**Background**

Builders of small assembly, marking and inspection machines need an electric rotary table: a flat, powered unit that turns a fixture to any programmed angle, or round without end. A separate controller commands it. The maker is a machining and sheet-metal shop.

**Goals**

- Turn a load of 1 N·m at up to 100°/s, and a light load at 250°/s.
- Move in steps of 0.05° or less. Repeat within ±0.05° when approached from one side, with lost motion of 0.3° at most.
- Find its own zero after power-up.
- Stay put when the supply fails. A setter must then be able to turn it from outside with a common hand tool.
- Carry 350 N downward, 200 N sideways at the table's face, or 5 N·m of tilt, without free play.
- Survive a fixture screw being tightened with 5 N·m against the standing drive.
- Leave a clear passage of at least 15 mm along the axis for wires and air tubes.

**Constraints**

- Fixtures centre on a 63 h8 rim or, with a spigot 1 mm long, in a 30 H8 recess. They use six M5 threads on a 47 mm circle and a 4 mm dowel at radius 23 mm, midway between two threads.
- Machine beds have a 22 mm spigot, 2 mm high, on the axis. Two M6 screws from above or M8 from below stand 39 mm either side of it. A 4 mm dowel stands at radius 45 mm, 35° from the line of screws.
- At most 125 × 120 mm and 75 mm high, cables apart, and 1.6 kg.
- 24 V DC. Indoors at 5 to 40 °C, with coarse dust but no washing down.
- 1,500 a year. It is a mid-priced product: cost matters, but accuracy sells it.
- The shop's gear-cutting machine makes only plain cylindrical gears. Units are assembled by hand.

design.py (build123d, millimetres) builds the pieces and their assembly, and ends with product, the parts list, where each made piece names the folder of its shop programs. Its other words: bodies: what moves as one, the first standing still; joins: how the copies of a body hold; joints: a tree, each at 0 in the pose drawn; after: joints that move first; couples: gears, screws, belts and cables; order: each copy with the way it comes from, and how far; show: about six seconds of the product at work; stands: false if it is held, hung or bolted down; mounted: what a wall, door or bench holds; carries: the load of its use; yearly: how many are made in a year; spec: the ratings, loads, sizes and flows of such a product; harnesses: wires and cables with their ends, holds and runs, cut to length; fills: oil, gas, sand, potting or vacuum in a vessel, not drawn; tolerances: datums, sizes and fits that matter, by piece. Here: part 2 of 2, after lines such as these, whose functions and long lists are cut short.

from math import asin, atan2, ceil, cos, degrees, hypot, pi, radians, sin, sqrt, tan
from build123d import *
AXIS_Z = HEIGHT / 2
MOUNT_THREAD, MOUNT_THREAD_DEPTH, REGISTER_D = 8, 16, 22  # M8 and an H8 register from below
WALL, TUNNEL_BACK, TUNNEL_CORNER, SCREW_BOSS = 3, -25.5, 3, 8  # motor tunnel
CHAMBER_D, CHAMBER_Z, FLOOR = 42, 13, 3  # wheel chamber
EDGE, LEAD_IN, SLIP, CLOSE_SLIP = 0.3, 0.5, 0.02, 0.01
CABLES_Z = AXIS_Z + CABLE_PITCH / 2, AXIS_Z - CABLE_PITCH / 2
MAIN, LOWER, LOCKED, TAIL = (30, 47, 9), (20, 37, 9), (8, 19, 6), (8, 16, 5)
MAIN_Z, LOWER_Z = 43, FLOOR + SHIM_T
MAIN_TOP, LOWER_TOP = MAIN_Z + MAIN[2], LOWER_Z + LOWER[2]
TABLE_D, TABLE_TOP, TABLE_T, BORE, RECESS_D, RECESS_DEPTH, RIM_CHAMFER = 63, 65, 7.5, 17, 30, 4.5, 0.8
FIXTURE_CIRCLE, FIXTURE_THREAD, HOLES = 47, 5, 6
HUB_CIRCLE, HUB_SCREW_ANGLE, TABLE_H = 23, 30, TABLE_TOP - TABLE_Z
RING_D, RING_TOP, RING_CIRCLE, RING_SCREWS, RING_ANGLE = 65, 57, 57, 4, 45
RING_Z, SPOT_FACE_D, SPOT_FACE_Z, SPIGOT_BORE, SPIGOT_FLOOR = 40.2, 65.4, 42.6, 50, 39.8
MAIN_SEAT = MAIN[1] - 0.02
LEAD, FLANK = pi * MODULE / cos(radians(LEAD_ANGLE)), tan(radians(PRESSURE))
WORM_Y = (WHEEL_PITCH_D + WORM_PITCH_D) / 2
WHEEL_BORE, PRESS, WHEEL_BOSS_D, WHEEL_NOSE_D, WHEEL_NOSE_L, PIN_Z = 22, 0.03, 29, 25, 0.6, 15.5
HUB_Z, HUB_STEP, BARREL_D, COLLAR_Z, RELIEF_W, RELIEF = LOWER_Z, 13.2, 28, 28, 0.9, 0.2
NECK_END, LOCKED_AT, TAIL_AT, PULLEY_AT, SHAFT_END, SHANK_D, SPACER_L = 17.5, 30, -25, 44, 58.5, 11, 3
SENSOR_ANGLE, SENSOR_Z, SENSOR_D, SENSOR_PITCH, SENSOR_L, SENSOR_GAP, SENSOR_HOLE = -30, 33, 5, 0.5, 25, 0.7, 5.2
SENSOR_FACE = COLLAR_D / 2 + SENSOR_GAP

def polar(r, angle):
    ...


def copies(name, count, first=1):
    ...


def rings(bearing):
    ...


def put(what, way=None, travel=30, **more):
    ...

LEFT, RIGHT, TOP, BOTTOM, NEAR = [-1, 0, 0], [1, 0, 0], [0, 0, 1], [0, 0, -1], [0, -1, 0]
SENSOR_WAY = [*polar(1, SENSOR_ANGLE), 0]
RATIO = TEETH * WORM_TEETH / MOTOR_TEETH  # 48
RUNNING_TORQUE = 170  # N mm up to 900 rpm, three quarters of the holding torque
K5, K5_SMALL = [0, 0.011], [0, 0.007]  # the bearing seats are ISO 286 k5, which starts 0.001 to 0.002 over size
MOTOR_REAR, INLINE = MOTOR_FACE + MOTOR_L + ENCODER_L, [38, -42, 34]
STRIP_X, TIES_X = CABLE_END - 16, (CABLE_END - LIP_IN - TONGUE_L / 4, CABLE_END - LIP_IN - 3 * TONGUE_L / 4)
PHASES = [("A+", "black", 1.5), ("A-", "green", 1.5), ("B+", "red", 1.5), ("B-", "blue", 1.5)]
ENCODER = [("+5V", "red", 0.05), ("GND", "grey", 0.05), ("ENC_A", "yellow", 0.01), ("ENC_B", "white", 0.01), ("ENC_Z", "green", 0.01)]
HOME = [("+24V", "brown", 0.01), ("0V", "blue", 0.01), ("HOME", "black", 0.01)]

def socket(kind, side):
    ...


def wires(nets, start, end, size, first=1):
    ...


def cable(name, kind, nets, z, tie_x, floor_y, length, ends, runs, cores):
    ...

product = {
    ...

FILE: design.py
    "order": [
        put("Body-1"), put("Preload shim-1", TOP, 50),
        {"group": "housed bearing", "steps": [put("Retainer-1"), put("Height shim-1", BOTTOM), put(rings("Main"), BOTTOM)]},
        {"group": "spindle", "steps": [  # the housed bearing is pressed on by its inner ring, through the retainer's lip
            put("Hub-1"), put("Worm wheel-1", BOTTOM), put("Dowel-2", RIGHT), put(rings("Lower"), BOTTOM), put("@housed bearing", TOP),
            put("Dowel-1", TOP)]},
        put("@spindle", TOP, 50), put(copies("Retainer screw, thread lock", RING_SCREWS), TOP),
        {"group": "worm shaft", "steps": [
            put("Worm-1"), put(rings("Locked"), LEFT, 40), put("Spacer-1", LEFT), put("Shaft nut, thread lock-1", LEFT)]},
        put("@worm shaft", path=[[-7 * LEAD, 0, 0], [-75, 0, 0]], lead=LEAD, at=[0, WORM_Y, AXIS_Z]),
        put("Bearing cap, thread lock-1", LEFT), put(rings("Tail"), RIGHT), put("Wave spring-1", RIGHT), put("End play adjuster, thread lock-1", RIGHT),
        put("Table-1", TOP), put(copies("Table screw, thread lock", HOLES), TOP),
        # The pulley comes with its set screws; the worm is turned to bring each in line with the belt pocket for the key
        {"group": "worm pulley", "steps": [put("Worm pulley-1"), put("Set screw, thread lock-2", TOP)]},
        put("@worm pulley", LEFT), put("Set screw, thread lock-1", path=[[0, -25, 0], [-15, 0, 0]]),
        {"group": "drive", "steps": [
            put(["Motor-1", "Motor shaft-1"]), put("Motor plate-1", LEFT), put(copies("Motor screw, thread lock", 4), LEFT),
            put("Motor pulley-1", LEFT), put("Set screw, thread lock-3", NEAR), put("Set screw, thread lock-4", TOP)]},
        put("@drive", LEFT, 90),
        # The endless belt is slipped on with the index half a motor turn from the sensor's edge, then tensioned
        put("Timing belt-1", in_place="wound"),
        put(copies("Washer", 2), LEFT), put(copies("Tension screw, thread lock", 2), LEFT, 40),
        {"group": "sensor", "steps": [put("Sensor bracket-1"), put("Home sensor-1", SENSOR_WAY), put("Sensor nut-1", SENSOR_WAY)]},
        put("@sensor", SENSOR_WAY, 50), put("Bracket screw, thread lock-1", SENSOR_WAY, 40),
        put("Grommet-1", RIGHT),
        put("Cable end plate-1", path=[[0, 14, 0], [20, 0, 0]]), put(copies("Plate screw", 2, 3), RIGHT),
        put("Belt end plate-1", LEFT), put(copies("Plate screw", 2), LEFT),
    ],
    "harnesses": [
        cable("Motor cable", "4x0.25 light grey cable", PHASES, CABLES_Z[1], TIES_X[1], 66, 204, {"phases": socket("JST PH 4", -1)},
              [["phases", 38, [25, -49, 12], [20, -59, 13], "strip"]], wires(PHASES, "phases", "strip", "AWG24")),
        cable("Signal cable", "8x0.08 screened light grey cable", ENCODER + HOME, CABLES_Z[0], TIES_X[0], 74, 212,
              {"encoder": socket("JST ZH 5", 1),
               "home": {"by": "PicoBlade 3", "at": INLINE, "out": NEAR, "row": TOP, "mates": "Sensor lead.plug", "fitted_in_place": True}},
              [["encoder", 38, [26, -49, 26], [19, -59, 25], "strip"], ["home", 38, [32, -56, 35], [21, -61, 31], "strip"]],
              wires(ENCODER, "encoder", "strip", "AWG28") + wires(HOME, "home", "strip", "AWG28", len(ENCODER) + 1)),
        {"name": "Sensor lead", "after": "@sensor", "runs": [["sensor", 22, "plug"]], "wires": wires(HOME, "sensor", "plug", "AWG28"),
         "ends": {"sensor": {"on": "Home sensor-1", "by": "lead", "at": [*polar(SENSOR_FACE + SENSOR_L, SENSOR_ANGLE), SENSOR_Z],
                             "out": SENSOR_WAY, "row": TOP, "pitch": 1},
                  "plug": {"by": "PicoBlade 3", "at": INLINE, "out": [0, 1, 0], "row": TOP, "mates": "Signal cable.home"}}},
    ],
    "show": [{"move": {"motor": angle * RATIO}, "seconds": seconds} for angle, seconds in ((90, 1.2), (180, 1.2), (360, 1.6), (0, 2))],
    "carries": [{"on": ["Table-1"], "newtons": 390}],
    "spec": {
        "volts": 24, "watts": 22, "grams": 1400,
        "work": [{"drive": "motor", "by": "motor", "out": "table", "travel": 360 / RATIO, "newtons": 1200, "rated": RUNNING_TORQUE}],
        "loads": [{"joint": "table", "newton_metres": 1.2}, {"on": "Table-1", "newtons": 230, "way": NEAR, "at": [0, 0, TABLE_TOP]}],
        "mates": [["Table-1", f"PCD {FIXTURE_CIRCLE}"], ["Table-1", "M5"], ["Body-1", "M8"]],
    },
    "fills": [{"in": "Body-1", "of": "extreme-pressure grease", "litres": 0.01}],  # up to the worm's axis
    "tolerances": {
        # The bores' positions hold the gears' centre distance to 0.025, and so the backlash to 0.02
        "Body": {"datums": [[0, TUNNEL_BACK, 0], [0, 0, LOWER_TOP - 2], [-LOCKED_AT - 1, WORM_Y, AXIS_Z]],
                 "features": [{"at": [REGISTER_D / 2, 0, FLOOR / 2], "size": "H8"},
                              *[{"at": [d / 2, 0, z], "size": "H6", "position": 0.02}
                                for d, z in ((LOWER[1], LOWER_TOP - 2), (SPIGOT_BORE, RING_Z + 1))],
                              *[{"at": [x, WORM_Y + d / 2, AXIS_Z], "size": "H7", "position": 0.03}
                                for d, x in ((LOCKED[1], -LOCKED_AT - 2), (TAIL[1], 2 - TAIL_AT))]]},
        "Retainer": {"features": [{"at": [MAIN_SEAT / 2, 0, MAIN_TOP - 2 - RING_Z], "size": "JS6", "position": 0.02},
                                  {"at": [(SPIGOT_BORE - SLIP) / 2, 0, 1], "size": "h6"}]},
        "Table": {"features": [{"at": [TABLE_D / 2, 0, TABLE_H - TABLE_T / 2], "size": "h8"}, {"at": [RECESS_D / 2, 0, TABLE_H - 2], "size": "H8"},
                               {"at": [0, MAIN[0] / 2, 2], "size": "H7"}]},
        "Hub": {"features": [*[{"at": [0, bore / 2, z + w / 2 - HUB_Z], "size": K5} for (bore, _, w), z in ((MAIN, MAIN_Z), (LOWER, LOWER_Z))],
                             {"at": [0, (WHEEL_BORE + PRESS) / 2, AXIS_Z - HUB_Z], "size": "h5"}]},
        "Worm wheel": {"features": [{"at": [0, WHEEL_BORE / 2, 0], "size": "H6"}]},
        "Worm": {"features": [{"at": [0, LOCKED[0] / 2, LOCKED_AT + 3], "size": K5_SMALL},
                              {"at": [0, (TAIL[0] - CLOSE_SLIP) / 2, TAIL_AT - 3], "size": "h5"}]},
        "together": [["Worm wheel", "Hub"]],
    },
    "stands": False,
    "mounted": ["Body-1"],
}
